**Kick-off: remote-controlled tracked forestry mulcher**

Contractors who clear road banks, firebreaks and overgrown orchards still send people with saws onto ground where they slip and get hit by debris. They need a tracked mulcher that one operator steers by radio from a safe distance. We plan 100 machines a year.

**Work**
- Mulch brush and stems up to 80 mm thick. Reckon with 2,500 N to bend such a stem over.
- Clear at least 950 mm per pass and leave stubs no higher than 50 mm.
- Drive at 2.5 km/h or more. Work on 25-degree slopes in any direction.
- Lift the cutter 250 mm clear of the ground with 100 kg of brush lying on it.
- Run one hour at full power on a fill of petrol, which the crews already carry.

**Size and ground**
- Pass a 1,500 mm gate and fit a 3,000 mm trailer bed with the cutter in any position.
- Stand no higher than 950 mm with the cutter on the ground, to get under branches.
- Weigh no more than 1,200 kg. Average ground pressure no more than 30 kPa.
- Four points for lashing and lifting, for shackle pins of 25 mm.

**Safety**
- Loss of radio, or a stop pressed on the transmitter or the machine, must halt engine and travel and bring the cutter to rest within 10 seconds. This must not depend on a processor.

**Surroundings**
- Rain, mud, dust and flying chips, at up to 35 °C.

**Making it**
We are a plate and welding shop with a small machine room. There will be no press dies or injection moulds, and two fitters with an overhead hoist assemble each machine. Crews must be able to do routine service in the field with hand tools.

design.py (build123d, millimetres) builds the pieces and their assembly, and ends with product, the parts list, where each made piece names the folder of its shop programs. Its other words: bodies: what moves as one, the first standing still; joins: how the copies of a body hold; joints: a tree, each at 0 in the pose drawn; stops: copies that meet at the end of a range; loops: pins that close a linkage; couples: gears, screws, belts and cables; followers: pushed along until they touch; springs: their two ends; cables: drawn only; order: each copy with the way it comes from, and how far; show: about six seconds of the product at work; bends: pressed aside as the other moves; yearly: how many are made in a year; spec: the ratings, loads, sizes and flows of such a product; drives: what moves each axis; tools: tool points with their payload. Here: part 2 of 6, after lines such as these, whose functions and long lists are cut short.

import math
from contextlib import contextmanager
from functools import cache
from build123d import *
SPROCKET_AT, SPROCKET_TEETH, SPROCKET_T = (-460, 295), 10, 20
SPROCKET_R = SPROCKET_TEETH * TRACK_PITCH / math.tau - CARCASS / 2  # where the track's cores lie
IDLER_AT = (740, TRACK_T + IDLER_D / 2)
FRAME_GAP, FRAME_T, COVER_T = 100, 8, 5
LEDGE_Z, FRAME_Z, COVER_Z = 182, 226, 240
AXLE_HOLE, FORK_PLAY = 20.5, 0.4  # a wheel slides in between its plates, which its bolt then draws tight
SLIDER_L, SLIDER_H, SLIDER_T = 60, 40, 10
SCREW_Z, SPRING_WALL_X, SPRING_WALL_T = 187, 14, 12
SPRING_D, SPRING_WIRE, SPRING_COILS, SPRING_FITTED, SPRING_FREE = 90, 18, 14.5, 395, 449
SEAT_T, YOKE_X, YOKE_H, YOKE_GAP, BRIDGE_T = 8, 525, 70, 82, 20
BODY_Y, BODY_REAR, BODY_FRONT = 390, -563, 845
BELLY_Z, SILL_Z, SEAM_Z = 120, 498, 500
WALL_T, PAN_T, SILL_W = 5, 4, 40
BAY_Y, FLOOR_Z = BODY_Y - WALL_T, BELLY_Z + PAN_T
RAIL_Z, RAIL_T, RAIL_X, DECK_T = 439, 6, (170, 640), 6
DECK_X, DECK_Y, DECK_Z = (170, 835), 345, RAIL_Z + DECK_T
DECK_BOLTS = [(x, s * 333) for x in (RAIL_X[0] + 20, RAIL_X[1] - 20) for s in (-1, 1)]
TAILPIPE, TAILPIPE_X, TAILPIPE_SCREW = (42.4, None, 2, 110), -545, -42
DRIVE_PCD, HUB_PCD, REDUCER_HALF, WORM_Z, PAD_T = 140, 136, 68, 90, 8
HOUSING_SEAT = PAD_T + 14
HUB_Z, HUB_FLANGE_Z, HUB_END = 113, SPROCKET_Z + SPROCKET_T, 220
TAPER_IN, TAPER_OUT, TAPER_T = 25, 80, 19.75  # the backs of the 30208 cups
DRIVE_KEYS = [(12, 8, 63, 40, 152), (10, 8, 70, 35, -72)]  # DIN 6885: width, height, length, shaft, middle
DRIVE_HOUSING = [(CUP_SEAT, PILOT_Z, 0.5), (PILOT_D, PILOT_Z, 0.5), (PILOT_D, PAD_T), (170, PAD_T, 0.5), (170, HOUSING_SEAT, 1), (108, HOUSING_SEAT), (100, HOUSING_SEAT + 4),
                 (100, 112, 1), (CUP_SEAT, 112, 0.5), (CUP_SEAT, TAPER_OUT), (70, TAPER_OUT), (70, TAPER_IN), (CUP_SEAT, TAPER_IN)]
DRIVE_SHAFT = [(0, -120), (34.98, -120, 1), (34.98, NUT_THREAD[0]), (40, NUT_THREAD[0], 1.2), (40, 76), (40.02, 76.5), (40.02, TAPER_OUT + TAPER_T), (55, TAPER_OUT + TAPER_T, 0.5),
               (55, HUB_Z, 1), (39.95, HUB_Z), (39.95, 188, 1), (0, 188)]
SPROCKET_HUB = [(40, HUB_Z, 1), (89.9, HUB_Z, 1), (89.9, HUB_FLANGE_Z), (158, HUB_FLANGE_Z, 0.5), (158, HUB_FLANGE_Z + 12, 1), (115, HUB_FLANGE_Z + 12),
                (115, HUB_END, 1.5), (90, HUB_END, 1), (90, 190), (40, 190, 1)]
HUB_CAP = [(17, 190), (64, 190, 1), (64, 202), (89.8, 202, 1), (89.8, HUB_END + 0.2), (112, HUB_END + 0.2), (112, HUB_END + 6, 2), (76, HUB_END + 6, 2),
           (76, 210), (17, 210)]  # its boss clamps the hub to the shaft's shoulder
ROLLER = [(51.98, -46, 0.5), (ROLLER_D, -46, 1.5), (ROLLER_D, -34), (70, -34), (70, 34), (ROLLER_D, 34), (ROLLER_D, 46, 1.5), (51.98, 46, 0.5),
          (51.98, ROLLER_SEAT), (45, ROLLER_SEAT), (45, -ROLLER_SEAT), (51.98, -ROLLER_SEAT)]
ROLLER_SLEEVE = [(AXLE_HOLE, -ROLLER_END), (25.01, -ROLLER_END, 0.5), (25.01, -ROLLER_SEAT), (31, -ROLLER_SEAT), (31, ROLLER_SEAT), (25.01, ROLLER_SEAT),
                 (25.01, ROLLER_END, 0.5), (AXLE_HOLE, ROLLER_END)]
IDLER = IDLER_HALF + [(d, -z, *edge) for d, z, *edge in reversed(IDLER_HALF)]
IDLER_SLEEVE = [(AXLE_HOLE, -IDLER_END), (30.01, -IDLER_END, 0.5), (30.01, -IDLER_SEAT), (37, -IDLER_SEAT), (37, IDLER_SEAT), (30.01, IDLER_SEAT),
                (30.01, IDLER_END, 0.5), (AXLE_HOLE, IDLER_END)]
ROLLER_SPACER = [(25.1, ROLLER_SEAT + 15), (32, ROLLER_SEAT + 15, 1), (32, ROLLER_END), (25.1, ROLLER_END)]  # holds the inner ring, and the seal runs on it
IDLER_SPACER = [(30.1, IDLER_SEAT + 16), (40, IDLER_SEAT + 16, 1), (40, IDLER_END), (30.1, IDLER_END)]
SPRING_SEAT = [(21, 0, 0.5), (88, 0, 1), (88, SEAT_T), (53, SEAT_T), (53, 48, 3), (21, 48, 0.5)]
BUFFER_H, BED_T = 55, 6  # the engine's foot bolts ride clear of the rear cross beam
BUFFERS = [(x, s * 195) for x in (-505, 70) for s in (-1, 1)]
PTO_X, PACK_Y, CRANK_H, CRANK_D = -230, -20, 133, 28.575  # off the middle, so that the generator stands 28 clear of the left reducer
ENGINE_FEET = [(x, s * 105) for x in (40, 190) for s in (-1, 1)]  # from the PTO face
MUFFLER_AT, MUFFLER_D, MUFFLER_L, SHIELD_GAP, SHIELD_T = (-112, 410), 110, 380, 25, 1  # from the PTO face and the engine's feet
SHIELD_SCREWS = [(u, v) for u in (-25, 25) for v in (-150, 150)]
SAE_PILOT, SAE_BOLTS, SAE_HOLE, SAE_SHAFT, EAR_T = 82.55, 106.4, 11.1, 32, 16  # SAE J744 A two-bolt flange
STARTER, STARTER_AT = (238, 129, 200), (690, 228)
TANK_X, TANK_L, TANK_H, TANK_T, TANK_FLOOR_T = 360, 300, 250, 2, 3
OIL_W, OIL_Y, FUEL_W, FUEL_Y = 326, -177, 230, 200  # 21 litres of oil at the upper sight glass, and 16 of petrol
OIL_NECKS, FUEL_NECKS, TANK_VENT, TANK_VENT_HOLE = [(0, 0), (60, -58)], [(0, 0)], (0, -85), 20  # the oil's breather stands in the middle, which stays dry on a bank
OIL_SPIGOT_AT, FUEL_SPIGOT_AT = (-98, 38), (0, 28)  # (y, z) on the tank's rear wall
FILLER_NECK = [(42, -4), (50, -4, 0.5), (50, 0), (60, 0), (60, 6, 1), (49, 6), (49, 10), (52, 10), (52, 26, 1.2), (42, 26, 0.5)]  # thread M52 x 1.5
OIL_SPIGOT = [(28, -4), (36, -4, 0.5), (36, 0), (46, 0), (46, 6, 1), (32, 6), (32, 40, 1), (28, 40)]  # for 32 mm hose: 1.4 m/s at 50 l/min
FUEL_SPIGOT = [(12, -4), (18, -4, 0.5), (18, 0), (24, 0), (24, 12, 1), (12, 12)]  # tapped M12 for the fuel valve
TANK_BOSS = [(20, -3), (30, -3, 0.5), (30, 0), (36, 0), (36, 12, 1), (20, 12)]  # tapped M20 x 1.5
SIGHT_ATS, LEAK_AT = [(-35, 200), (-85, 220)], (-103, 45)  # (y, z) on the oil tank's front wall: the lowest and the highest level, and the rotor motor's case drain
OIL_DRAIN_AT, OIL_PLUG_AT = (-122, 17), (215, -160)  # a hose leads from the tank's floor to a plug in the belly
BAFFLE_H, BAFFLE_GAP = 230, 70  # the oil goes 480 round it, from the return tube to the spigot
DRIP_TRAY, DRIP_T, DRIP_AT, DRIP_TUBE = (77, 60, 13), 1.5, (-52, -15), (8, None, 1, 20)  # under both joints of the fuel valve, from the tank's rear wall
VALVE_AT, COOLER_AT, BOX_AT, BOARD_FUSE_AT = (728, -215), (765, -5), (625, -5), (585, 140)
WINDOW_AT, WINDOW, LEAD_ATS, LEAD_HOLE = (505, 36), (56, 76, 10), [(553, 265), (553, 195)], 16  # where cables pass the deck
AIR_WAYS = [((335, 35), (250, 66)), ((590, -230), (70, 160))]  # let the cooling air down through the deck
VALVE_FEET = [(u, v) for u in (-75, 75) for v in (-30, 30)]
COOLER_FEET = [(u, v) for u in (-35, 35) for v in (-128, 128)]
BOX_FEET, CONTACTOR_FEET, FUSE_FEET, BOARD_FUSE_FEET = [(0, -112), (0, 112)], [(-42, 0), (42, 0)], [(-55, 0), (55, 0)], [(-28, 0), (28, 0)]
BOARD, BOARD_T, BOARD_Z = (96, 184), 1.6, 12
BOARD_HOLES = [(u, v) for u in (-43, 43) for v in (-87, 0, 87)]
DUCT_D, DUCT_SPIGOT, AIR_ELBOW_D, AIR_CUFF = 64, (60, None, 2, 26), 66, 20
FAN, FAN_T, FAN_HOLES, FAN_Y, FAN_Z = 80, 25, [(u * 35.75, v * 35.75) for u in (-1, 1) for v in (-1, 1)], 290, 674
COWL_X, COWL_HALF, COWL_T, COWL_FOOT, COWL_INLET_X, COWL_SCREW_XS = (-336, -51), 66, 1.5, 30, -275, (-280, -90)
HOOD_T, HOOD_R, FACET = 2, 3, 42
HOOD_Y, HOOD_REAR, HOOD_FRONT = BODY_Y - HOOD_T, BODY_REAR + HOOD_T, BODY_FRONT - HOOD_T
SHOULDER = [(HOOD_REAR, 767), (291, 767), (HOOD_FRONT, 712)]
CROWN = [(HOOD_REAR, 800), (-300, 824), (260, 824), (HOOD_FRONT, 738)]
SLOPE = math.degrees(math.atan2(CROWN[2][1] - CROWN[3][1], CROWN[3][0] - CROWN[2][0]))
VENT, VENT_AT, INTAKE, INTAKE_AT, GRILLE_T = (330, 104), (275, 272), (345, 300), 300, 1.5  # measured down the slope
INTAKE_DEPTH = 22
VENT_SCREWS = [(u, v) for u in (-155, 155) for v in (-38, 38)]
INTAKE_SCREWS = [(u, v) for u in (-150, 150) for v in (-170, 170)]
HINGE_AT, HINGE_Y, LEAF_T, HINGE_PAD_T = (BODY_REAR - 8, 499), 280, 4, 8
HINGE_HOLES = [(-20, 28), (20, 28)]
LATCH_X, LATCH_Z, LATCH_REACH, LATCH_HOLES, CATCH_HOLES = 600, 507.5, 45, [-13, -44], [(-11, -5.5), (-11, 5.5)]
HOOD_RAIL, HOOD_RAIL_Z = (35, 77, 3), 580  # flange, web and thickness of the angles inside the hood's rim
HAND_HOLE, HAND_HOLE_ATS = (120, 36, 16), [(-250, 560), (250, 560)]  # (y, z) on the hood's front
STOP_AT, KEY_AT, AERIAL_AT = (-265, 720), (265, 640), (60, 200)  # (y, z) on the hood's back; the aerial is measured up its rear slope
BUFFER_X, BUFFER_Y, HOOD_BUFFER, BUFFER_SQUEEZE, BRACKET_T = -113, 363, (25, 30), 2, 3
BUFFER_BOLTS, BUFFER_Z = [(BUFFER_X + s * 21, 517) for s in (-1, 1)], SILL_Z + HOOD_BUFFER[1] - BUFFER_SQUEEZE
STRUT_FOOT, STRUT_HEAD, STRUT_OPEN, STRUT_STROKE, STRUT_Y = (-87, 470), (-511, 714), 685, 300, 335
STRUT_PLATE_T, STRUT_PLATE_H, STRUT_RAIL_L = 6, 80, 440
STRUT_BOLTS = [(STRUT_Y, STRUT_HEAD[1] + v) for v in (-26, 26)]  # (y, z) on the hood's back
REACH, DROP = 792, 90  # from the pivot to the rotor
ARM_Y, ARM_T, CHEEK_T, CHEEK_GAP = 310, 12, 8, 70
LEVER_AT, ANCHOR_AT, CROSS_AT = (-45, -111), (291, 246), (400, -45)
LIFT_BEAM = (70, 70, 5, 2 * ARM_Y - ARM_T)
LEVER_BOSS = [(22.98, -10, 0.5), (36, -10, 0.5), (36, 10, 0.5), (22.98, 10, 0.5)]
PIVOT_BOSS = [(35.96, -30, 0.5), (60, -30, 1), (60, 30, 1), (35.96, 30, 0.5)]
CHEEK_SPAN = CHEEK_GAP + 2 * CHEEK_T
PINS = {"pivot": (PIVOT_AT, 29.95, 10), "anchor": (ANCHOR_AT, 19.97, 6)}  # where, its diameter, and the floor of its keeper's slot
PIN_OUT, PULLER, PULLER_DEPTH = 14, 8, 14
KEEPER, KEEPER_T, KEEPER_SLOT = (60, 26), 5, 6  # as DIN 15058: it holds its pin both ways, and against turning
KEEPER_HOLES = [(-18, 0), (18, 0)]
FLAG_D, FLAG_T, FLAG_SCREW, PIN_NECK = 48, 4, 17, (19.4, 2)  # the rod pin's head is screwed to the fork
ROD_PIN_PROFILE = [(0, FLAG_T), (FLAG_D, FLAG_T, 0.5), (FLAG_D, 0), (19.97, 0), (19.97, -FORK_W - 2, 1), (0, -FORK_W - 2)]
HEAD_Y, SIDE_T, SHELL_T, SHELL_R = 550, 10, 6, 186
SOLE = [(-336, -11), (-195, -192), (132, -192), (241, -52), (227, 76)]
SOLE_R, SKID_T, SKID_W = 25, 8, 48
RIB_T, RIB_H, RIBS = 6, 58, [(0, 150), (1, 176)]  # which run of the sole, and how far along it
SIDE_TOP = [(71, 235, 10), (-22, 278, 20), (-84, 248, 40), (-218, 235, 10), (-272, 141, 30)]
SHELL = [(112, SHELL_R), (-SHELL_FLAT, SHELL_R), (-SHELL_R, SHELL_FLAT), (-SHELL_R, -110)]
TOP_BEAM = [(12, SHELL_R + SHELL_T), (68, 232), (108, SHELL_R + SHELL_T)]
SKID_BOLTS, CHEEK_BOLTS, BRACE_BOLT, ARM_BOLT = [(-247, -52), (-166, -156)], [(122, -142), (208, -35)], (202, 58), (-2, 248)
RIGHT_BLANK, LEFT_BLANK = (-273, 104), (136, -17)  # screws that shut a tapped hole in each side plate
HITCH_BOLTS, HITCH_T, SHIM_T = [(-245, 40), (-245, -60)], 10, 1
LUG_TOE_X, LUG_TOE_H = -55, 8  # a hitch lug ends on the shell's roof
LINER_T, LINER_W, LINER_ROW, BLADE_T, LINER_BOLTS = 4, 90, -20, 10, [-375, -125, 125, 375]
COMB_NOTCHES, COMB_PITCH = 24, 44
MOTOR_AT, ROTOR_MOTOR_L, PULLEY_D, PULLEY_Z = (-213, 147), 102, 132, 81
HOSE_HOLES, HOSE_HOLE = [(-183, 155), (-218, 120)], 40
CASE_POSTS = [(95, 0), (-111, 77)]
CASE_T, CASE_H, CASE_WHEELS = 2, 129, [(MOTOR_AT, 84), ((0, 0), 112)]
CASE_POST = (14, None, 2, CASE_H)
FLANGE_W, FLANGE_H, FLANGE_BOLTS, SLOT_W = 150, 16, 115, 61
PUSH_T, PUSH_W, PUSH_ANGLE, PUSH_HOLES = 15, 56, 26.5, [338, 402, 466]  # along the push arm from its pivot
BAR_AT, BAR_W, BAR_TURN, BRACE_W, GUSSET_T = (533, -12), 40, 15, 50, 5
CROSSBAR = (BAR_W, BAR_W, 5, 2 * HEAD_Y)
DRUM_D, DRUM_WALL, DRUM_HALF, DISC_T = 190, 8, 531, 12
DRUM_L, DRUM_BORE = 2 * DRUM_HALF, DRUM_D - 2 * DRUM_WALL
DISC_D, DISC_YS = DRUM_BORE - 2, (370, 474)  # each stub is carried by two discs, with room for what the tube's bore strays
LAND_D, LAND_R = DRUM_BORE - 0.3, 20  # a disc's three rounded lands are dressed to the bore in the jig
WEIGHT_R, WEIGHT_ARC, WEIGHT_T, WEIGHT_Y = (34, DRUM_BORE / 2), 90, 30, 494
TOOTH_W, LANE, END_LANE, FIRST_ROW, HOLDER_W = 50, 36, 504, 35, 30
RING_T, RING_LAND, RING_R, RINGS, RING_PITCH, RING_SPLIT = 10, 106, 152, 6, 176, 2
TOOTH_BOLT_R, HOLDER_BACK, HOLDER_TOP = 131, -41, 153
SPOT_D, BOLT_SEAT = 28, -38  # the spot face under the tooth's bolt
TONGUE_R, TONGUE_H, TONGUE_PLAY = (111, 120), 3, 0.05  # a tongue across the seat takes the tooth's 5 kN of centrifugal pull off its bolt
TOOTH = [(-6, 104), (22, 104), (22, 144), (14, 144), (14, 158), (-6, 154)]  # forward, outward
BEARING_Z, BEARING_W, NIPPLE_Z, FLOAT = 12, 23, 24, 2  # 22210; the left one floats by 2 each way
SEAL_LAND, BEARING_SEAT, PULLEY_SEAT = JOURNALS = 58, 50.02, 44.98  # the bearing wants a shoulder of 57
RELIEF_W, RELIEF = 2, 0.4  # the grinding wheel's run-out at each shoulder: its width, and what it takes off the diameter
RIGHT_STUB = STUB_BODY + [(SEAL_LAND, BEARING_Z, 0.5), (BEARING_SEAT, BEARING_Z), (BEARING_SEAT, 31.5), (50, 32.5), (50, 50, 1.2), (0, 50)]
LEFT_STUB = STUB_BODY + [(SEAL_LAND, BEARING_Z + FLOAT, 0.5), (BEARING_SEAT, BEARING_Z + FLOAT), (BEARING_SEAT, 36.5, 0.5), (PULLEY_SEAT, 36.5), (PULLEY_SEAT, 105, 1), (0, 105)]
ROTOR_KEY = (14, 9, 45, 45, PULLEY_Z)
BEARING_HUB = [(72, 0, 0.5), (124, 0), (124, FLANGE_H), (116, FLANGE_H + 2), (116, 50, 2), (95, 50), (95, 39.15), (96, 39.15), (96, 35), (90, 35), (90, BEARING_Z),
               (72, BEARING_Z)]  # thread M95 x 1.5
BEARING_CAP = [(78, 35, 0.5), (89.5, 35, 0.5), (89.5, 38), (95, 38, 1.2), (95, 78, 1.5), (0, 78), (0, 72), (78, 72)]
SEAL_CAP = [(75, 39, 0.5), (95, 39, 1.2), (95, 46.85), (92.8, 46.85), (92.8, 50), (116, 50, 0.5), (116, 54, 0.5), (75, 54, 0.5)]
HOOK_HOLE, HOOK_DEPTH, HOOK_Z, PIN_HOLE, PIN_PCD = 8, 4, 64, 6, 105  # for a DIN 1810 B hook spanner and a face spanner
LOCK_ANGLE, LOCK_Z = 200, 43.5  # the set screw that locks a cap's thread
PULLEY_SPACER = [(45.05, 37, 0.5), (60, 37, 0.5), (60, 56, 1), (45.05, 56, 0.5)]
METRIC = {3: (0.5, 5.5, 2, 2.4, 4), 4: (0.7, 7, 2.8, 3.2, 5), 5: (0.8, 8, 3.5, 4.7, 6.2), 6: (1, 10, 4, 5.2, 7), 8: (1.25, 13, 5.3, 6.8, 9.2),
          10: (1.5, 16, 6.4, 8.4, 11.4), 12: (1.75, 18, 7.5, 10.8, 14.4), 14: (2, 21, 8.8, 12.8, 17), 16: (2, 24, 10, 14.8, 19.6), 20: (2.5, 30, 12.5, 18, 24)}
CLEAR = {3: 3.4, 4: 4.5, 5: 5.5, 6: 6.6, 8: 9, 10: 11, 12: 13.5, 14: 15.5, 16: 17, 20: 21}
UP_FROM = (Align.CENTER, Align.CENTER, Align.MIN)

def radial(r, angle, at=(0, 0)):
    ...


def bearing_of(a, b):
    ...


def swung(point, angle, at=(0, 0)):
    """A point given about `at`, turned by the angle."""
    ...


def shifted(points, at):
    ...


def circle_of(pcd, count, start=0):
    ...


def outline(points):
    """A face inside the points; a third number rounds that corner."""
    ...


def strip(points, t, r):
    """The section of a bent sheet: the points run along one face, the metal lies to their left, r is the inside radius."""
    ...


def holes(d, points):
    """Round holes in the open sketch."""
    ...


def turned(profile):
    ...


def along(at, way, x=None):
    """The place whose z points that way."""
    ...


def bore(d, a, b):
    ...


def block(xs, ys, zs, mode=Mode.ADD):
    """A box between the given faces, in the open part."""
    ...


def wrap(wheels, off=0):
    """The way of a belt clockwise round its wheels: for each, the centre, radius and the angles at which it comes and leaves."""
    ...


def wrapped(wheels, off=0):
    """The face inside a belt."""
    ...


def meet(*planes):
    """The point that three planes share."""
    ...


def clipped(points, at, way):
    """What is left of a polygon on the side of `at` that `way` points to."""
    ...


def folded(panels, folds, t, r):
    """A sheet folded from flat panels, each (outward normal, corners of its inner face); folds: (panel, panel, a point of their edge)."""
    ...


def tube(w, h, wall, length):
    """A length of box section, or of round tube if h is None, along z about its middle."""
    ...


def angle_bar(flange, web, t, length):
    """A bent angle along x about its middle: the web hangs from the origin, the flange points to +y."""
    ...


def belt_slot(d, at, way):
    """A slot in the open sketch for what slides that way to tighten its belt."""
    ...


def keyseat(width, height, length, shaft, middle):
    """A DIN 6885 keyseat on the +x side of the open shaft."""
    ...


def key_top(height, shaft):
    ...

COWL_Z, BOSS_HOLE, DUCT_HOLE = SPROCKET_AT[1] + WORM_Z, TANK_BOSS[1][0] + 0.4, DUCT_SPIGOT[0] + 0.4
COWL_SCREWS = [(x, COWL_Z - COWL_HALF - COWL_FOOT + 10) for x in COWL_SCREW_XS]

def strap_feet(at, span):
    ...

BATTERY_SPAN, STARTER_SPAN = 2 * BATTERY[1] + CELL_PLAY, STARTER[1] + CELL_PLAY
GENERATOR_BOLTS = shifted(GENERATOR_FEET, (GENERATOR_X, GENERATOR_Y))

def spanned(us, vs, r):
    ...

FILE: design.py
@cache
def make_yoke_leg():
    back = YOKE_X - IDLER_AT[0]
    with BuildPart() as leg:
        with BuildSketch():
            add(outline([(back, -YOKE_H / 2), (38, -YOKE_H / 2, 25), (38, YOKE_H / 2, 25), (back, YOKE_H / 2)]))
            holes(AXLE_HOLE, [(0, 0)])
        extrude(amount=FRAME_T)
    return leg.part


@cache
def make_yoke_bridge():
    """Its top runs under the front cover, which keeps the yoke level against the spring."""
    with BuildPart() as bridge:
        with BuildSketch():
            top = COVER_Z - COVER_T - 1 - IDLER_AT[1]
            add(outline([(-YOKE_GAP / 2, -YOKE_H / 2), (YOKE_GAP / 2, -YOKE_H / 2), (YOKE_GAP / 2, top, 6), (-YOKE_GAP / 2, top, 6)]))
            holes(20, [(0, SCREW_Z - IDLER_AT[1])])
        extrude(amount=BRIDGE_T)
    return bridge.part


@cache
def make_slider():
    with BuildPart() as slider:
        with BuildSketch():
            RectangleRounded(SLIDER_L, SLIDER_H, 2)
            holes(AXLE_HOLE, [(0, 0)])
        extrude(amount=SLIDER_T)
    return slider.part


@cache
def make_guide_plate():
    """Covers the idler's slot and keeps the yoke in line."""
    with BuildPart() as plate:
        with BuildSketch():
            add(outline([(-105, -48, 8), (62, -48, 30), (62, 62, 50), (-35, 62, 15), (-55, 46, 15), (-105, 46, 8)]))
            holes(AXLE_HOLE, [(0, 0)])
        extrude(amount=FRAME_T)
    return plate.part


@cache
def make_spring_seat():
    return turned(SPRING_SEAT)


@cache
def make_recoil_spring():
    with BuildPart() as spring:
        with BuildSketch():
            Circle(SPRING_D / 2)
            Circle(SPRING_D / 2 - SPRING_WIRE, mode=Mode.SUBTRACT)
        extrude(amount=SPRING_FITTED)
    return spring.part


@cache
def make_roller():
    return turned(ROLLER)


@cache
def make_roller_sleeve():
    return turned(ROLLER_SLEEVE)


@cache
def make_roller_spacer():
    return turned(ROLLER_SPACER)


@cache
def make_idler_spacer():
    return turned(IDLER_SPACER)


@cache
def make_idler():
    return turned(IDLER)


@cache
def make_idler_sleeve():
    return turned(IDLER_SLEEVE)


# ================================================================ Track drives

@cache
def make_drive_housing():
    with BuildPart() as housing:
        add(turned(DRIVE_HOUSING))
        for x, y in circle_of(DRIVE_PCD, 4, 45):
            bore(CLEAR[12], (x, y, PAD_T), (x, y, HOUSING_SEAT))
    return housing.part


def tapped_end(d, z, depth):
    """A blind tapped hole in the end of the open shaft, drilled four pitches deeper."""
    core = d - METRIC[d][0]
    floor = z - depth - 4 * METRIC[d][0]
    add(turned([(0, z), (d, z), (d, z - depth), (core, z - depth), (core, floor), (0, floor - 0.182 * core)]), mode=Mode.SUBTRACT)


@cache
def make_drive_shaft():
    with BuildPart() as shaft:
        add(turned(DRIVE_SHAFT))
        tapped_end(16, DRIVE_SHAFT[-1][1], 32)
        for key in DRIVE_KEYS:
            keyseat(*key)
    return shaft.part


@cache
def make_sprocket_hub():
    width, height, _, shaft, _ = DRIVE_KEYS[0]
    with BuildPart() as hub:
        add(turned(SPROCKET_HUB))
        block((0, key_top(height, shaft)), (-width / 2, width / 2), (HUB_Z, HUB_END), Mode.SUBTRACT)
        for x, y in circle_of(HUB_PCD, 6, 30):
            bore(CLEAR[10], (x, y, HUB_FLANGE_Z), (x, y, HUB_FLANGE_Z + 12))
    return hub.part


@cache
def make_hub_cap():
    return turned(HUB_CAP)


@cache
def make_sprocket():
    with BuildPart() as sprocket:
        with BuildSketch() as plate:
            Circle(SPROCKET_R)
            with PolarLocations(0, SPROCKET_TEETH):
                add(outline([(SPROCKET_R - 6, -16), (SPROCKET_R + 15, -7, 4), (SPROCKET_R + 15, 7, 4), (SPROCKET_R - 6, 16)]))
            fillet([root for root in plate.vertices() if abs(Vector(root).length - SPROCKET_R) < 0.01 and abs(root.Y) > 0.01], 4)
            holes(90, [(0, 0)])
            holes(10, circle_of(HUB_PCD, 6, 30))
        extrude(amount=SPROCKET_T)
    return sprocket.part


# ================================================================ Engine bed, deck and tanks

@cache
def make_engine_bed():
    with BuildPart() as bed:
        with BuildSketch():
            add(spanned((-535, 100), (-225, 225), 20))
            holes(CLEAR[10], BUFFERS + shifted(ENGINE_FEET, (PTO_X, PACK_Y)))
            for bolt in GENERATOR_BOLTS:
                belt_slot(CLEAR[10], bolt, 90)
            for at, size in [((-100, PACK_Y), (220, 140)), ((-410, -70), (160, 170))]:
                with Locations(at):
                    RectangleRounded(*size, 25, mode=Mode.SUBTRACT)
        extrude(amount=BED_T)
    return bed.part


@cache
def make_heat_shield():
    """A trough under the muffler: it hides it from pump, generator, belt and cables."""
    half = MUFFLER_D / 2 + SHIELD_GAP
    with BuildPart() as shield:
        with BuildSketch(Plane.XZ):
            add(strip([(half, 50), (half, 0), (-half, 0), (-half, 50)], SHIELD_T, 2))
        extrude(amount=MUFFLER_L / 2 + SHIELD_GAP, both=True)
        for x, y in SHIELD_SCREWS:
            bore(CLEAR[6], (x, y, 0), (x, y, -SHIELD_T))
    return shield.part


@cache
def make_right_cowl():
    """From the wall along y. It leads the cool air along a track motor, its brake and its encoder, and hides them from the engine."""
    top, low, deep = COWL_Z + COWL_HALF, COWL_Z - COWL_HALF, REDUCER_HALF + COWL_HALF
    with BuildPart() as cowl:
        with BuildSketch(Plane.YZ.offset(COWL_X[0])):
            add(strip([(1, top), (deep, top), (deep, low), (0, low), (0, low - COWL_FOOT)], COWL_T, 2))
        extrude(amount=COWL_X[1] - COWL_X[0])
        bore(DUCT_HOLE, (COWL_INLET_X, BAY_Y - FAN_Y, top), (COWL_INLET_X, BAY_Y - FAN_Y, top + COWL_T))
        for (start, end), half, room in ((TERMINAL_BOX, 26, 2), (BRAKE_LEVER, 5, 10)):
            block((SPROCKET_AT[0] + start - room, SPROCKET_AT[0] + end + room), (0, REDUCER_HALF + half + 2), (top, top + COWL_T), Mode.SUBTRACT)
        for x, z in COWL_SCREWS:
            bore(CLEAR[6], (x, 0, z), (x, COWL_T, z))
    return cowl.part


@cache
def make_left_cowl():
    return mirror(make_right_cowl(), Plane.XZ)


@cache
def make_duct_spigot():
    return tube(*DUCT_SPIGOT)


def tank_feet(width):
    return [(u * (TANK_L / 2 + 16), v * (width / 2 - 30)) for u in (-1, 1) for v in (-1, 1)]


STARTER_BOLTS = strap_feet(STARTER_AT, STARTER_SPAN)
DECK_SCREWS = (shifted(tank_feet(OIL_W), (TANK_X, OIL_Y)) + shifted(tank_feet(FUEL_W), (TANK_X, FUEL_Y)) + shifted(VALVE_FEET, VALVE_AT)
               + shifted(COOLER_FEET, COOLER_AT) + shifted(BOX_FEET, BOX_AT) + shifted(BOARD_FUSE_FEET, BOARD_FUSE_AT))


@cache
def make_deck():
    with BuildPart() as deck:
        with BuildSketch():
            add(outline([(DECK_X[0], -DECK_Y, 8), (660, -DECK_Y, 8), (660, -300, 10), (DECK_X[1], -300, 8), (DECK_X[1], DECK_Y, 8), (DECK_X[0], DECK_Y, 8)]))
            holes(CLEAR[6], DECK_BOLTS)
            holes(6, DECK_SCREWS)
            holes(CLEAR[8], STARTER_BOLTS)
            for at, size in [((TANK_X - 25, OIL_Y), (240, 230)), (VALVE_AT, (116, 70)), *AIR_WAYS]:
                with Locations(at):
                    RectangleRounded(*size, 15, mode=Mode.SUBTRACT)
            with Locations(WINDOW_AT):
                RectangleRounded(*WINDOW, mode=Mode.SUBTRACT)
            holes(LEAD_HOLE, LEAD_ATS)
        extrude(amount=DECK_T)
    return deck.part


def tank_floor(width):
    with BuildPart() as floor:
        with BuildSketch():
            RectangleRounded(TANK_L + 56, width + 10, 6)
            holes(CLEAR[6], tank_feet(width))
        extrude(amount=TANK_FLOOR_T)
    return floor.part


def tank_shell(width, necks, spigot, spigot_at, vents=()):
    half = TANK_L / 2
    with BuildPart() as shell:
        with BuildSketch(Plane.XZ):
            add(strip([(half, 0), (half, TANK_H), (-half, TANK_H), (-half, 0)], TANK_T, HOOD_R))
        extrude(amount=width / 2, both=True)
        for x, y in necks:
            bore(FILLER_NECK[1][0] + 0.4, (x, y, TANK_H), (x, y, TANK_H - TANK_T))
        for x, y in vents:
            bore(TANK_VENT_HOLE, (x, y, TANK_H), (x, y, TANK_H - TANK_T))
        bore(spigot[1][0] + 0.4, (-half, *spigot_at), (TANK_T - half, *spigot_at))
    return shell.part


@cache
def make_oil_tank_floor():
    x, y = DECK_BOLTS[0][0] - TANK_X, DECK_BOLTS[0][1] - OIL_Y
    with BuildPart() as floor:
        add(tank_floor(OIL_W))
        bore(BOSS_HOLE, (*OIL_DRAIN_AT, 0), (*OIL_DRAIN_AT, TANK_FLOOR_T))
        block((x - 20, x + 12), (y - 20, y + 12), (0, TANK_FLOOR_T), Mode.SUBTRACT)  # for the deck's bolt
    return floor.part


@cache
def make_fuel_tank_floor():
    return tank_floor(FUEL_W)


@cache
def make_oil_tank_shell():
    with BuildPart() as shell:
        add(tank_shell(OIL_W, OIL_NECKS, OIL_SPIGOT, OIL_SPIGOT_AT))
        for at in [*SIGHT_ATS, LEAK_AT]:
            bore(BOSS_HOLE, (TANK_L / 2, *at), (TANK_L / 2 - TANK_T, *at))
    return shell.part


@cache
def make_fuel_tank_shell():
    return tank_shell(FUEL_W, FUEL_NECKS, FUEL_SPIGOT, FUEL_SPIGOT_AT, [TANK_VENT])


@cache
def make_tank_end():
    half, top = TANK_L / 2 - TANK_T, TANK_H - TANK_T
    with BuildPart() as end:
        with BuildSketch():
            add(outline([(-half, 0), (half, 0), (half, top, HOOD_R), (-half, top, HOOD_R)]))
        extrude(amount=TANK_T)
    return end.part


@cache
def make_tank_baffle():
    """Across the oil tank from its right end, between the return tube and the spigot."""
    half = OIL_W / 2 - 2 * TANK_T
    with BuildPart() as baffle:
        with BuildSketch():
            add(outline([(-half, 0), (half - BAFFLE_GAP, 0), (half - BAFFLE_GAP, BAFFLE_H, 20), (-half, BAFFLE_H)]))
        extrude(amount=TANK_FLOOR_T)
    return baffle.part


@cache
def make_tank_boss():
    return turned(TANK_BOSS)


@cache
def make_drip_tray():
    """Its two corners are welded shut, and the fuel tank is its fourth side."""
    length, width, height = DRIP_TRAY
    floor = [Vector(x, y, DRIP_T) for x, y in ((0, width / 2), (-length, width / 2), (-length, -width / 2), (0, -width / 2))]
    rise = Vector(0, 0, height)
    sides = [((b - a).cross(rise).normalized(), [a, b, b + rise, a + rise]) for a, b in zip(floor, floor[1:])]
    for k, other in ((0, 1), (1, 0), (1, 2), (2, 1)):  # a side ends where its neighbour's bend begins
        normal, corners = sides[other]
        sides[k] = (sides[k][0], clipped(sides[k][1], corners[0] - normal * DRIP_T, -normal))
    with BuildPart() as tray:
        add(folded([(Vector(0, 0, -1), floor), *sides], [(0, k + 1, floor[k]) for k in range(3)], DRIP_T, DRIP_T))
        bore(DRIP_TUBE[0] + 0.3, (*DRIP_AT, 0), (*DRIP_AT, DRIP_T))
    return tray.part


@cache
def make_drip_tube():
    return tube(*DRIP_TUBE)


@cache
def make_filler_neck():
    return turned(FILLER_NECK)


@cache
def make_oil_spigot():
    return turned(OIL_SPIGOT)


@cache
def make_fuel_spigot():
    return turned(FUEL_SPIGOT)


@cache
def make_tailpipe():
    with BuildPart() as pipe:
        add(tube(*TAILPIPE))
        bore(CLEAR[4], (0, 0, TAILPIPE_SCREW), (TAILPIPE[0], 0, TAILPIPE_SCREW))
    return pipe.part


@cache
def make_main_board():
    with BuildPart() as board:
        with BuildSketch():
            Rectangle(*BOARD)
            holes(3.2, BOARD_HOLES)
        extrude(amount=BOARD_T)
    return board.part


# ================================================================ Hood

def hood_planes():
    """Sill, rear, rear slope, roof, front slope and front; then the right side and its two facets."""
    def across(a, b, lean=0):
        x, z = radial(math.cos(math.radians(lean)), bearing_of(a, b) + 90)
        return Plane((a[0], -HOOD_Y, a[1]), z_dir=(x, -math.sin(math.radians(lean)), z))
    skin = [(HOOD_FRONT, SEAM_Z), (HOOD_REAR, SEAM_Z), *CROWN, (HOOD_FRONT, SEAM_Z)]
    return [across(a, b) for a, b in zip(skin, skin[1:])] + [across(*SHOULDER[:2], 90)] + [across(a, b, 90 - FACET) for a, b in zip(SHOULDER, SHOULDER[1:])]


SLOPE_PLACE = Pos(CROWN[2][0], 0, CROWN[2][1]) * Rot(0, SLOPE, 0)  # on the front slope's underside, x down it
AERIAL_PLACE = Pos(CROWN[0][0], 0, CROWN[0][1]) * Rot(0, -bearing_of(*CROWN[:2]), 0) * Pos(*AERIAL_AT)
PANEL_HOLE = 22.3  # IEC 60947
VENT_PLACES = [(VENT_AT[0], s * VENT_AT[1]) for s in (-1, 1)]


@cache
def make_hood_top():
    sill, rear, tail, roof, slope, front, side, facet, front_facet = hood_planes()
    edges = [(rear, [(sill, side), (side, facet), (facet, tail)]), (tail, [(rear, facet), (facet, roof)]), (roof, [(tail, facet), (facet, slope)]),
             (slope, [(roof, facet), (facet, front_facet), (front_facet, front)]), (front, [(slope, front_facet), (front_facet, side), (side, sill)])]
    halves = [(plane, [meet(plane, *pair) for pair in pairs]) for plane, pairs in edges]
    panels = [(plane.z_dir, right + [Vector(p.X, -p.Y, p.Z) for p in reversed(right)]) for plane, right in halves]
    with BuildPart() as top:
        add(folded(panels, [(k, k + 1, halves[k][1][-1]) for k in range(4)], HOOD_T, HOOD_R))
        with BuildSketch(Plane(SLOPE_PLACE)):
            with Locations((INTAKE_AT, 0)):
                RectangleRounded(*INTAKE, 5)
                with Locations(*INTAKE_SCREWS):
                    Circle(CLEAR[5] / 2)
            with Locations(*VENT_PLACES):
                RectangleRounded(VENT[0] - 40, VENT[1] - 20, 5)
                with Locations(*VENT_SCREWS):
                    Circle(CLEAR[5] / 2)
        extrude(amount=HOOD_T, mode=Mode.SUBTRACT)
        with BuildSketch(Plane.YZ.offset(HOOD_FRONT)):
            with Locations((0, 610)), GridLocations(140, 22, 2, 7):
                SlotOverall(125, 10)  # for the oil cooler
            with Locations(*HAND_HOLE_ATS):
                RectangleRounded(*HAND_HOLE)
        extrude(amount=HOOD_T, mode=Mode.SUBTRACT)
        with BuildSketch(Plane.YZ.offset(BODY_REAR)):
            with Locations(*[(s * HINGE_Y + u, HINGE_AT[1] + v) for s in (-1, 1) for u, v in HINGE_HOLES]):
                Circle(CLEAR[6] / 2)
            with Locations(*[(s * y, z) for s in (-1, 1) for y, z in STRUT_BOLTS]):
                Circle(CLEAR[8] / 2)
            with Locations(STOP_AT, KEY_AT):
                Circle(PANEL_HOLE / 2)
            with Locations((0, 685)), GridLocations(150, 24, 3, 8):
                SlotOverall(130, 10)  # the hot air leaves here
        extrude(amount=HOOD_T, mode=Mode.SUBTRACT)
        with Locations(AERIAL_PLACE):
            Cylinder(PANEL_HOLE / 2, HOOD_T, align=UP_FROM, mode=Mode.SUBTRACT)
    return top.part

@cache
def make_right_hood_side():
    sill, rear, tail, roof, slope, front, side, facet, front_facet = hood_planes()
    rims = [(side, [sill, rear, facet, front_facet, front]), (facet, [side, rear, tail, roof, slope, front_facet]), (front_facet, [side, facet, slope, front])]
    panels = [(plane.z_dir, [meet(plane, a, b) for a, b in zip(rim, rim[1:] + rim[:1])]) for plane, rim in rims]
    knee = meet(side, facet, front_facet)
    apart = (facet.z_dir - front_facet.z_dir).normalized()
    for k, way in ((1, apart), (2, -apart)):  # the facets part by a slit, which is welded shut
        panels[k] = (panels[k][0], clipped(panels[k][1], knee + way * 0.6, way))
    with BuildPart() as panel:
        add(folded(panels, [(0, 1, knee), (0, 2, knee)], HOOD_T, HOOD_R))
        with BuildSketch(Plane.XZ.offset(HOOD_Y)):
            with Locations(*BUFFER_BOLTS):
                Circle(CLEAR[6] / 2)
            with Locations(*[(LATCH_X, LATCH_Z - u) for u in LATCH_HOLES]):
                Circle(CLEAR[4] / 2)
        extrude(amount=HOOD_T, mode=Mode.SUBTRACT)
    return panel.part


@cache
def make_left_hood_side():
    return mirror(make_right_hood_side(), Plane.XZ)


@cache
def make_vent():
    with BuildPart() as vent:
        with BuildSketch():
            RectangleRounded(*VENT, 3)
            with GridLocations(14, 42, 20, 2):
                Rectangle(8, 36, mode=Mode.SUBTRACT)
            holes(CLEAR[5], VENT_SCREWS)
        extrude(amount=GRILLE_T)
    return vent.part


@cache
def make_intake_grille():
    """A slotted tray that hangs under the hood's opening."""
    half, rim, depth = INTAKE[1] / 2, INTAKE[1] / 2 + 32, INTAKE_DEPTH
    with BuildPart() as grille:
        with BuildSketch(Plane.YZ):
            add(strip([(rim, 0), (half, 0), (half, -depth), (-half, -depth), (-half, 0), (-rim, 0)], GRILLE_T, 2))
        extrude(amount=INTAKE[0] / 2 + 25, both=True)
        with BuildSketch():
            with GridLocations(18, 92, 19, 3):
                Rectangle(10, 84)
            with Locations(*INTAKE_SCREWS):
                Circle(CLEAR[5] / 2)
        extrude(amount=-2 * depth, mode=Mode.SUBTRACT)
    return grille.part


@cache
def make_hinge_rail():
    """Across the hood's back: takes the struts' thrust from the hinges to the sides"""
    with BuildPart() as rail:
        add(angle_bar(*HOOD_RAIL, 2 * HOOD_Y))
        for x, z in [(s * HINGE_Y + u, HINGE_AT[1] + v - HOOD_RAIL_Z) for s in (-1, 1) for u, v in HINGE_HOLES]:
            bore(CLEAR[6], (x, 0, z), (x, HOOD_RAIL[2], z))
    return rail.part


@cache
def make_strut_rail():
    """Stiffens the hood's side along the strut, about the buffer's bolts"""
    with BuildPart() as rail:
        add(angle_bar(*HOOD_RAIL, STRUT_RAIL_L))
        for x, z in shifted(BUFFER_BOLTS, (-BUFFER_X, -HOOD_RAIL_Z)):
            bore(CLEAR[6], (x, 0, z), (x, HOOD_RAIL[2], z))
    return rail.part


@cache
def make_strut_plate():
    """An angle in the hood's rear corner, about the strut's post, which stands along z"""
    back, reach = HOOD_REAR - STRUT_HEAD[0], BAY_Y - STRUT_Y
    with BuildPart() as plate:
        with BuildSketch(Plane.XZ):
            add(strip([(back, reach + 25), (back, 0), (22, 0)], STRUT_PLATE_T, STRUT_PLATE_T))
        extrude(amount=STRUT_PLATE_H / 2, both=True)
        bore(20.4, (0, 0, 0), (0, 0, STRUT_PLATE_T))
        for y, z in STRUT_BOLTS:
            bore(8, (back, z - STRUT_HEAD[1], reach), (back + STRUT_PLATE_T, z - STRUT_HEAD[1], reach))
    return plate.part


@cache
def make_buffer_bracket():
    """Holds the rubber on which the hood's side comes down"""
    top = BUFFER_Z + BRACKET_T
    with BuildPart() as bracket:
        with BuildSketch(Plane.YZ):
            add(strip([(BAY_Y - BUFFER_Y + 14, top), (0, top), (0, SEAM_Z + 6)], BRACKET_T, BRACKET_T))
        extrude(amount=32, both=True)
        bore(CLEAR[6], (0, BAY_Y - BUFFER_Y, top), (0, BAY_Y - BUFFER_Y, top - BRACKET_T))
        for x, z in BUFFER_BOLTS:
            bore(CLEAR[6], (x - BUFFER_X, 0, z), (x - BUFFER_X, BRACKET_T, z))
    return bracket.part


# ================================================================ Lift

ARM_BOLTS = shifted(HITCH_BOLTS, (REACH, -DROP))


@cache
def make_lift_arm():
    with BuildPart() as arm:
        with BuildSketch():
            add(outline([(-48, 54, 40), (430, 12, 100), (580, -15, 25), (580, -185, 25), (505, -185, 25), (335, -88, 100), (235, -60, 150), (62, -58, 40),
                         (-25, -146, 22), (-77, -127, 22)]))
            holes(60.4, [(0, 0)])
            holes(LEVER_BOSS[1][0] + 0.4, [LEVER_AT])
            holes(CLEAR[20], ARM_BOLTS)
            holes(24, [CROSS_AT])  # vents the beam
        extrude(amount=ARM_T)
    return arm.part


@cache
def make_pivot_boss():
    return turned(PIVOT_BOSS)


@cache
def make_lever_boss():
    return turned(LEVER_BOSS)


@cache
def make_lift_beam():
    return tube(*LIFT_BEAM)


def pin_profile(d):
    """A plain pin; z runs outward from the outer cheek."""
    return [(0, PIN_OUT), (d, PIN_OUT, 1), (d, -CHEEK_SPAN - 3, 1), (0, -CHEEK_SPAN - 3)]


def slotted_pin(kind):
    _, d, floor = PINS[kind]
    with BuildPart() as pin:
        add(turned(pin_profile(d)))
        tapped_end(PULLER, PIN_OUT, PULLER_DEPTH)
        block((-d, d), (-floor, -d), ((KEEPER_T - KEEPER_SLOT) / 2, (KEEPER_T + KEEPER_SLOT) / 2), Mode.SUBTRACT)
    return pin.part


@cache
def make_pivot_pin():
    return slotted_pin("pivot")


@cache
def make_pin_keeper():
    with BuildPart() as keeper:
        with BuildSketch():
            RectangleRounded(*KEEPER, 4)
            holes(CLEAR[8], KEEPER_HOLES)
        extrude(amount=KEEPER_T)
    return keeper.part


@cache
def make_anchor_pin():
    return slotted_pin("anchor")


@cache
def make_rod_pin():
    neck, width = PIN_NECK
    with BuildPart() as pin:
        add(turned(ROD_PIN_PROFILE))
        add(turned([(neck, 0), (FLAG_D, 0), (FLAG_D, -width), (neck, -width)]), mode=Mode.SUBTRACT)  # the grinding wheel's run-out
        tapped_end(PULLER, FLAG_T, PULLER)
        bore(CLEAR[6], (-FLAG_SCREW, 0, 0), (-FLAG_SCREW, 0, FLAG_T))
    return pin.part


# ================================================================ Head

SOLE_EDGE = [SOLE[0], *[(*corner, SOLE_R) for corner in SOLE[1:-1]], SOLE[-1]]
FLANGE_HOLES = [(u * FLANGE_BOLTS / 2, v * FLANGE_BOLTS / 2) for u in (-1, 1) for v in (-1, 1)]
BELT_WAY = bearing_of((0, 0), MOTOR_AT)
MOTOR_BOLTS = [radial(s * SAE_BOLTS / 2, 45, MOTOR_AT) for s in (-1, 1)]


def side_plate():
    with BuildSketch() as plate:
        add(outline(SOLE_EDGE + SIDE_TOP))
        with Locations((0, -150)):
            SlotCenterToCenter(300, SLOT_W, rotation=90, mode=Mode.SUBTRACT)  # the rotor's stub is lifted in here
        holes(CLEAR[14], FLANGE_HOLES)
        holes(CLEAR[12], SKID_BOLTS + CHEEK_BOLTS + [BRACE_BOLT, ARM_BOLT])
    return plate.sketch


@cache
def make_right_side_plate():
    with BuildPart() as plate:
        with BuildSketch():
            add(side_plate())
            holes(5, [RIGHT_BLANK])
        extrude(amount=SIDE_T)
    return plate.part


@cache
def make_left_side_plate():
    """With a lobe and slots for the motor"""
    with BuildPart() as plate:
        with BuildSketch():
            add(side_plate())
            with Locations(MOTOR_AT):
                Circle(CASE_WHEELS[0][1] + 8)
            for d, at in [(SAE_PILOT + 0.45, MOTOR_AT)] + [(CLEAR[10], bolt) for bolt in MOTOR_BOLTS]:
                belt_slot(d, at, BELT_WAY)
            holes(8, CASE_POSTS)
            holes(6, [LEFT_BLANK])
        extrude(amount=SIDE_T)
    return plate.part


LINER_FLATS = [(90, 25), (135, 0)]  # the way each flat of the shell faces, and the liner's middle along it


def on_shell(angle, shift, across=0):
    """The place on the shell's inner face, z outward and x along the rotor."""
    return along((*swung((SHELL_R, shift), angle), across), (*radial(1, angle), 0), (0, 0, 1))


@cache
def make_shell():
    with BuildPart() as shell:
        with BuildSketch():
            add(strip(SHELL[::-1], SHELL_T, 2 * SHELL_T))
        extrude(amount=HEAD_Y, both=True)
        for angle, row, d in [(angle, shift + LINER_ROW, CLEAR[8]) for angle, shift in LINER_FLATS] + [(180, 0, CLEAR[10])]:
            with Locations(*[on_shell(angle, row, across) for across in LINER_BOLTS]):
                Cylinder(d / 2, SHELL_T, align=UP_FROM, mode=Mode.SUBTRACT)
    return shell.part


@cache
def make_top_beam():
    with BuildPart() as beam:
        with BuildSketch():
            add(strip(TOP_BEAM, WALL_T, WALL_T))
        extrude(amount=HEAD_Y, both=True)
    return beam.part


@cache
def make_hitch_lug():
    """Takes the lift arm, and leads the hoses. It is welded on over both of the shell's folds"""
    back = SHELL_R + SHELL_T
    fold = back * math.tan(math.radians(22.5))
    with BuildPart() as lug:
        with BuildSketch():
            add(outline([(-back, -95), (-back, fold), (-fold, back), (LUG_TOE_X, back), (LUG_TOE_X, back + LUG_TOE_H), (*swung((275, -15), 135), 25),
                         (-280, 108, 40), (-280, -95, 25)]))
            holes(CLEAR[20], HITCH_BOLTS)
            holes(HOSE_HOLE, HOSE_HOLES)
        extrude(amount=HITCH_T)
    return lug.part


@cache
def make_hitch_shim():
    """Chosen at assembly, to fill what the two weldments leave between arm and lug"""
    (x, top), (_, low) = HITCH_BOLTS
    with BuildPart() as shim:
        with BuildSketch():
            with Locations((x, (top + low) / 2)):
                RectangleRounded(50, top - low + 50, 8)
            holes(CLEAR[20], HITCH_BOLTS)
        extrude(amount=SHIM_T)
    return shim.part


@cache
def make_liner():
    """Wear plate inside the shell"""
    with BuildPart() as liner:
        with BuildSketch():
            RectangleRounded(2 * DRUM_HALF, LINER_W, 4)
            holes(CLEAR[8], [(across, -LINER_ROW) for across in LINER_BOLTS])
        extrude(amount=LINER_T)
    return liner.part


@cache
def make_counter_blade():
    """A comb against which the teeth break the chips"""
    with BuildPart() as blade:
        with BuildSketch():
            Rectangle(COMB_NOTCHES * COMB_PITCH, 80)
            with Locations((0, -40)), GridLocations(COMB_PITCH, 0, COMB_NOTCHES, 1):
                add(outline([(-16, 0), (16, 0), (0, 20, 5)]), mode=Mode.SUBTRACT)
            holes(10, [(across, 0) for across in LINER_BOLTS])
        extrude(amount=BLADE_T)
    return blade.part


@cache
def make_skid_runner():
    with BuildPart() as runner:
        with BuildSketch():
            add(strip(SOLE[::-1], SKID_T, SOLE_R))
        extrude(amount=SKID_W)
    return runner.part


@cache
def make_skid_web():
    with BuildPart() as web:
        with BuildSketch():
            add(outline(SOLE_EDGE + [(200, 100, 10), (172, 78, 15), (172, -15, 40), (62, -130, 30), (-146, -130, 30), (-186, -96, 30), (-272, 12, 15), (-318, 24, 8)]))
            holes(CLEAR[12], SKID_BOLTS + CHEEK_BOLTS + [BRACE_BOLT])
        extrude(amount=SKID_T)
    return web.part


@cache
def make_skid_rib():
    """Props the runner's overhang against the web."""
    reach = SKID_W - SIDE_T - SKID_T - 2
    with BuildPart() as rib:
        with BuildSketch():
            add(outline([(0, 0), (reach, 0), (reach, 4), (4, RIB_H), (0, RIB_H)]))
        extrude(amount=RIB_T / 2, both=True)
    return rib.part


@cache
def make_wear_cheek():
    with BuildPart() as cheek:
        with BuildSketch():
            add(outline([(58, -178, 12), (126, -178, 20), (230, -48, 25), (222, 72, 12), (196, 96, 12), (168, 70, 15), (165, -20, 50), (58, -132, 12)]))
            holes(CLEAR[12], CHEEK_BOLTS + [BRACE_BOLT])
        extrude(amount=PUSH_T)
    return cheek.part


@cache
def make_push_arm():
    half = PUSH_W / 2
    with BuildPart() as arm:
        with BuildSketch():
            add(outline([(-half, half, 27), (575, half, 55), (612, -140, 30), (552, -153, 29), (526, -half, 80), (-half, -half, 27)]))
            holes(CLEAR[12], [(s, 0) for s in [0] + PUSH_HOLES])
            with Locations(BAR_AT):
                RectangleRounded(BAR_W + 2, BAR_W + 2, 4, rotation=BAR_TURN, mode=Mode.SUBTRACT)
        extrude(amount=PUSH_T)
    return arm.part


BRACE_TOP = radial(PUSH_HOLES[0], PUSH_ANGLE, ARM_BOLT)


@cache
def make_brace():
    length = math.dist(BRACE_BOLT, BRACE_TOP)
    with BuildPart() as brace:
        with BuildSketch():
            with Locations((length / 2, 0)):
                RectangleRounded(length + BRACE_W, BRACE_W, 18)
            holes(CLEAR[12], [(0, 0), (length, 0)])
        extrude(amount=PUSH_T)
    return brace.part


@cache
def make_crossbar():
    return tube(*CROSSBAR)


@cache
def make_left_gusset():
    """Its flange lies on the push arm, its web stiffens the corner to the crossbar."""
    half, low, turn = PUSH_W / 2, PUSH_HOLES[1] - 24, math.radians(BAR_TURN)
    top = BAR_AT[0] - BAR_W / 2 / math.cos(turn) + (BAR_AT[1] + half - GUSSET_T) * math.tan(turn)
    with BuildPart() as gusset:
        with BuildSketch(Plane.YZ.offset(low)):
            add(strip([(-half, 205), (-half, 0), (half - 4, 0)], GUSSET_T, GUSSET_T))
        extrude(amount=top - low)
        with BuildSketch(Plane.XZ):
            add(outline([(low, 24), (top - 24, 95, 150), (top - 24, 205), (low, 205)]))
            add(outline([(top - 14, 0), (top, 0), (top, 36), (top - 14, 22)]))
        extrude(amount=PUSH_W, both=True, mode=Mode.SUBTRACT)
        for s in PUSH_HOLES[1:]:
            bore(CLEAR[12], (s, 0, 0), (s, 0, GUSSET_T))
    return gusset.part


@cache
def make_right_gusset():
    return mirror(make_left_gusset(), Plane.XY)


@cache
def make_case_rim():
    """Rolled round both pulleys and welded on the straight"""
    (motor, small, _, leave), (rotor, large, *_) = wrap(CASE_WHEELS)
    seam = (Vector(radial(small, leave, motor)) + Vector(radial(large, leave, rotor))) / 2
    with BuildPart() as rim:
        with BuildSketch():
            add(wrapped(CASE_WHEELS, CASE_T))
            add(wrapped(CASE_WHEELS), mode=Mode.SUBTRACT)
            with Locations(seam):
                Rectangle(20, 0.5, rotation=leave, mode=Mode.SUBTRACT)
        extrude(amount=CASE_H)
    return rim.part


@cache
def make_case_lid():
    with BuildPart() as lid:
        with BuildSketch():
            add(wrapped(CASE_WHEELS, CASE_T))
            holes(CLEAR[8], CASE_POSTS)
        extrude(amount=CASE_T)
    return lid.part


@cache
def make_case_post():
    return tube(*CASE_POST)


# ================================================================ Rotor

@cache
def make_drum():
    return tube(DRUM_D, None, DRUM_WALL, DRUM_L)


@cache
def make_drum_disc():
    """Carries a stub. The stubs go in last, when the drum is straightened, in a jig that centres them on the tube's outside;
    their journals are then ground on the weldment"""
    with BuildPart() as disc:
        with BuildSketch():
            Circle(DISC_D / 2)
            with PolarLocations(LAND_D / 2 - LAND_R, 3, start_angle=90, rotate=False):
                Circle(LAND_R)
            holes(60.3, [(0, 0)])
            holes(6.8, circle_of(120, 2))  # vents
        extrude(amount=DISC_T)
    return disc.part


@cache
def make_balance_weight():
    """A pair lies in each mouth of the tube, which takes their pull. Drawn opposite; on the balancing machine they are slid together and welded at grade G16.
    A pair corrects up to 97 kg mm, both 194. A wall 0.4 off centre asks 95, stubs 0.2 off centre 22, and 0.3 of bow 20"""
    inner, outer = WEIGHT_R
    with BuildPart() as weight:
        with BuildSketch():
            Circle(outer)
            Circle(inner, mode=Mode.SUBTRACT)
            add(outline([(0, 0), radial(2 * outer, -WEIGHT_ARC / 2), radial(2 * outer, WEIGHT_ARC / 2)]), mode=Mode.INTERSECT)
        extrude(amount=WEIGHT_T)
    return weight.part


def journals(profile):
    """A stub's faces that carry a seal, a bearing or the pulley, as (diameter, shoulder, end)."""
    return [(a[0], a[1], b[1]) for a, b in zip(profile, profile[1:]) if a[0] == b[0] and a[0] in JOURNALS]


def plain_stub(profile):
    with BuildPart() as stub:
        add(turned(profile))
        for d, z, _ in journals(profile):
            add(turned([(d - RELIEF, z), (d, z), (d, z + RELIEF_W), (d - RELIEF, z + RELIEF_W)]), mode=Mode.SUBTRACT)
    return stub.part


@cache
def make_right_stub():
    return plain_stub(RIGHT_STUB)


@cache
def make_left_stub():
    with BuildPart() as stub:
        add(plain_stub(LEFT_STUB))
        tapped_end(12, LEFT_STUB[-1][1], 26)
        keyseat(*ROTOR_KEY)
    return stub.part


@cache
def make_limiter_ring():
    """Half a ring, so that it goes on when the holders are welded all round. A ring's four drilled lobes run ahead of the four rows of teeth."""
    with BuildPart() as ring:
        with BuildSketch():
            Circle(RING_R)
            with BuildSketch(mode=Mode.INTERSECT):
                Circle(RING_LAND)
                with PolarLocations(0, 4, start_angle=45):
                    add(outline([(80, -58), (RING_R + 2, -62, 45), (RING_R + 2, 62, 45), (80, 58)]))
            holes(DRUM_D + 0.3, [(0, 0)])
            holes(20, [radial(123, lobe + step) for lobe in (45, 135) for step in (-15, 0, 15)])
            with Locations((0, RING_SPLIT / 2)):
                Rectangle(3 * RING_R, 2 * RING_R, align=(Align.CENTER, Align.MIN), mode=Mode.INTERSECT)
        extrude(amount=RING_T / 2, both=True)
    return ring.part


def holder_profile(stock=0):
    with BuildSketch() as profile:
        add(outline([(stock, 60), (stock, HOLDER_TOP), (HOLDER_BACK, HOLDER_TOP, 9), (HOLDER_BACK, 114, 3), (-66, 112, 22), (-80, 70), (-60, 60)]))
        Circle(DRUM_D / 2, mode=Mode.SUBTRACT)
    return profile.sketch


@cache
def make_tooth_holder():
    """Its seat and its spot face are milled parallel, and stay bare."""
    with BuildPart() as holder:
        extrude(holder_profile(), amount=HOLDER_W / 2, both=True)
        block((0, TONGUE_H), TONGUE_R, (-HOLDER_W / 2, HOLDER_W / 2))
        bore(CLEAR[16], (0, TOOTH_BOLT_R, 0), (HOLDER_BACK, TOOTH_BOLT_R, 0))
        bore(SPOT_D, (BOLT_SEAT, TOOTH_BOLT_R, 0), (HOLDER_BACK - 1, TOOTH_BOLT_R, 0))
    return holder.part


GROOVE_R, GROOVE_H = (TONGUE_R[0] - TONGUE_PLAY, TONGUE_R[1] + TONGUE_PLAY), TONGUE_H + 0.5


@cache
def make_tooth():
    """Its channel straddles the holder, its groove takes the holder's tongue, and its step the tip."""
    with BuildPart() as tooth:
        with BuildSketch():
            add(outline(TOOTH))
        extrude(amount=TOOTH_W / 2, both=True)
        block((TOOTH[0][0], 0), (100, 170), (-HOLDER_W / 2 - 0.2, HOLDER_W / 2 + 0.2), Mode.SUBTRACT)
        block((TOOTH[0][0], GROOVE_H), GROOVE_R, (-TOOTH_W / 2, TOOTH_W / 2), Mode.SUBTRACT)
        bore(16, (0, TOOTH_BOLT_R, 0), (30, TOOTH_BOLT_R, 0))
    return tooth.part


@cache
def make_antiwrap_ring():
    """Closes the drum's end, and takes the bearing's screws."""
    with BuildPart() as ring:
        with BuildSketch():
            Circle(104)
            holes(SLOT_W + 2, [(0, 0)])
            holes(14, FLANGE_HOLES)
        extrude(amount=PUSH_T)
    return ring.part


@cache
def make_slot_filler():
    """Goes in with the rotor, and shuts the side plate's slot against flying chips."""
    with BuildPart() as filler:
        with BuildSketch():
            with Locations((0, -32)):
                Rectangle(SLOT_W - 1, -SOLE[1][1] - 33, align=(Align.CENTER, Align.MAX))
        extrude(amount=SIDE_T)
    return filler.part


@cache
def make_bearing_housing():
    hub = BEARING_HUB[3][0] / 2
    with BuildPart() as housing:
        with BuildSketch():
            RectangleRounded(FLANGE_W, FLANGE_W, (FLANGE_W - FLANGE_BOLTS) / 2)
            holes(hub * 2, [(0, 0)])
            holes(CLEAR[14], FLANGE_HOLES)
        extrude(amount=FLANGE_H)
        add(turned(BEARING_HUB))
        bore(10, (0, hub, NIPPLE_Z), (0, hub - 7, NIPPLE_Z))  # M10 x 1 for the grease nipple
        bore(9, (0, hub, NIPPLE_Z), (0, 40, NIPPLE_Z))
        bore(6, (*radial(hub, LOCK_ANGLE), LOCK_Z), (*radial(40, LOCK_ANGLE), LOCK_Z))
    return housing.part


@cache
def make_bearing_cap():
    r = BEARING_CAP[4][0] / 2
    with BuildPart() as cap:
        add(turned(BEARING_CAP))
        with Locations(along((-r, 0, HOOK_Z), (-1, 0, 0))):
            add(turned([(0, 1), (HOOK_HOLE, 1), (HOOK_HOLE, -HOOK_DEPTH), (0, -HOOK_DEPTH - 0.3 * HOOK_HOLE)]), mode=Mode.SUBTRACT)
    return cap.part


@cache
def make_seal_cap():
    with BuildPart() as cap:
        add(turned(SEAL_CAP))
        for x, y in circle_of(PIN_PCD, 2):
            bore(PIN_HOLE, (x, y, SEAL_CAP[-3][1]), (x, y, SEAL_CAP[-1][1]))
    return cap.part


@cache
def make_pulley_spacer():
    return turned(PULLEY_SPACER)


# ================================================================ Standard parts

def hexagon(af, height, z=0):
    """A chamfered hexagon, in the open part."""
    edge = 0.062 * af
    with BuildPart() as hexed:
        with BuildSketch(Plane.XY.offset(z)):
            RegularPolygon(af / 2, 6, major_radius=False)
        extrude(amount=height)
        add(turned([(0, z), (af * 1.16, z), (af * 1.16, z + height - edge), (af - 0.1, z + height), (0, z + height)]), mode=Mode.INTERSECT)
    add(hexed.part)


def shank(d, length):
    add(turned([(0, 0), (d, 0), (d, -length, min(0.6, 0.12 * d)), (0, -length)]))


def socket(af, top, depth):
    with BuildSketch(Plane.XY.offset(top)) as key:
        RegularPolygon(af / 2, 6, major_radius=False)
    extrude(key.sketch, amount=-depth, mode=Mode.SUBTRACT)


@cache
def make_bolt(d, length):
    """ISO 4017"""
    with BuildPart() as bolt:
        hexagon(*METRIC[d][1:3])
        shank(d, length)
    return bolt.part


@cache
def make_cap_screw(d, length):
    """ISO 4762"""
    head, key = {3: (5.5, 2.5), 4: (7, 3), 6: (10, 5), 8: (13, 6), 10: (16, 8), 12: (18, 10), 14: (21, 12), 16: (24, 14)}[d]
    with BuildPart() as screw:
        add(turned([(0, 0), (head, 0), (head, d, d / 10), (0, d)]))
        socket(key, d, 0.55 * d)
        shank(d, length)
    return screw.part


@cache
def make_button_screw(d, length):
    """ISO 7380"""
    head, key = {4: (7.6, 2.5), 5: (9.5, 3), 6: (10.5, 4), 8: (14, 5), 12: (21, 8)}[d]
    with BuildPart() as screw:
        with BuildSketch(Plane.XZ):
            add(outline([(0, 0), (head / 2, 0), (head / 2, 0.1 * d), (0.33 * head, 0.55 * d, 0.4 * d), (0, 0.55 * d)]))
        revolve(axis=Axis.Z)
        socket(key, 0.55 * d, 0.33 * d)
        shank(d, length)
    return screw.part


@cache
def make_nut(d, height=None):
    """ISO 4032, or ISO 4035 at a lesser height"""
    with BuildPart() as nut:
        hexagon(METRIC[d][1], height or METRIC[d][3])
        Hole(d / 2)
    return nut.part


@cache
def make_lock_nut(d):
    """ISO 10511"""
    _, af, _, height, whole = METRIC[d]
    with BuildPart() as nut:
        add(make_nut(d))
        add(turned([(d, height), (0.94 * af, height), (0.8 * af, whole), (d, whole)]))
    return nut.part


@cache
def make_dome_nut():
    """DIN 1587 M20"""
    with BuildPart() as nut:
        hexagon(30, 16)
        with BuildSketch(Plane.XZ):
            add(outline([(0, 16), (14.25, 16), (14.25, 40, 14), (0, 40)]))
        revolve(axis=Axis.Z)
        bore(20, (0, 0, 0), (0, 0, 24))
    return nut.part


@cache
def make_ring(inside, outside, width):
    """A washer, or one ring of a bearing."""
    return turned([(inside, 0), (outside, 0), (outside, width), (inside, width)])


@cache
def make_seal(inside, outside, width):
    """DIN 3760, with a dust lip"""
    return turned([(inside, 0), (outside, 0, 0.4), (outside, width, 0.4), (inside, width), (inside, width - 1.5), (inside + 3, width / 2), (inside, 1.5)])


@cache
def make_barrel_ring(seat, race):
    """A ring of a spherical roller bearing, from its seat to the crowned raceway."""
    return turned([(seat, 0), (race, 0), (race + 8, BEARING_W / 2), (race, BEARING_W), (seat, BEARING_W)])


@cache
def make_taper_cup():
    return turned([(66, 0), (80, 0, 1), (80, 16), (74, 16)])


@cache
def make_taper_cone():
    return turned([(40, 2), (66.9, 2), (73.9, 16), (56, 17), (56, TAPER_T), (40, TAPER_T, 1)])


@cache
def make_slotted_nut(d, outside, width):
    """DIN 981"""
    with BuildPart() as nut:
        add(turned([(d, 0), (outside - 8, 0), (outside, 2), (outside, width, 0.5), (d, width)]))
        with PolarLocations(outside / 2, 4):
            Box(5, 6, width, align=UP_FROM, mode=Mode.SUBTRACT)
    return nut.part


@cache
def make_e_clip(groove, outside, t):
    """DIN 6799"""
    with BuildPart() as clip:
        add(make_ring(groove, outside, t))
        block((0, outside), (-0.38 * groove, 0.38 * groove), (0, t), Mode.SUBTRACT)
    return clip.part


@cache
def make_set_screw(d, length):
    """ISO 4026"""
    with BuildPart() as screw:
        shank(d, length)
        socket(d / 2, 0, 0.6 * d)
    return screw.part
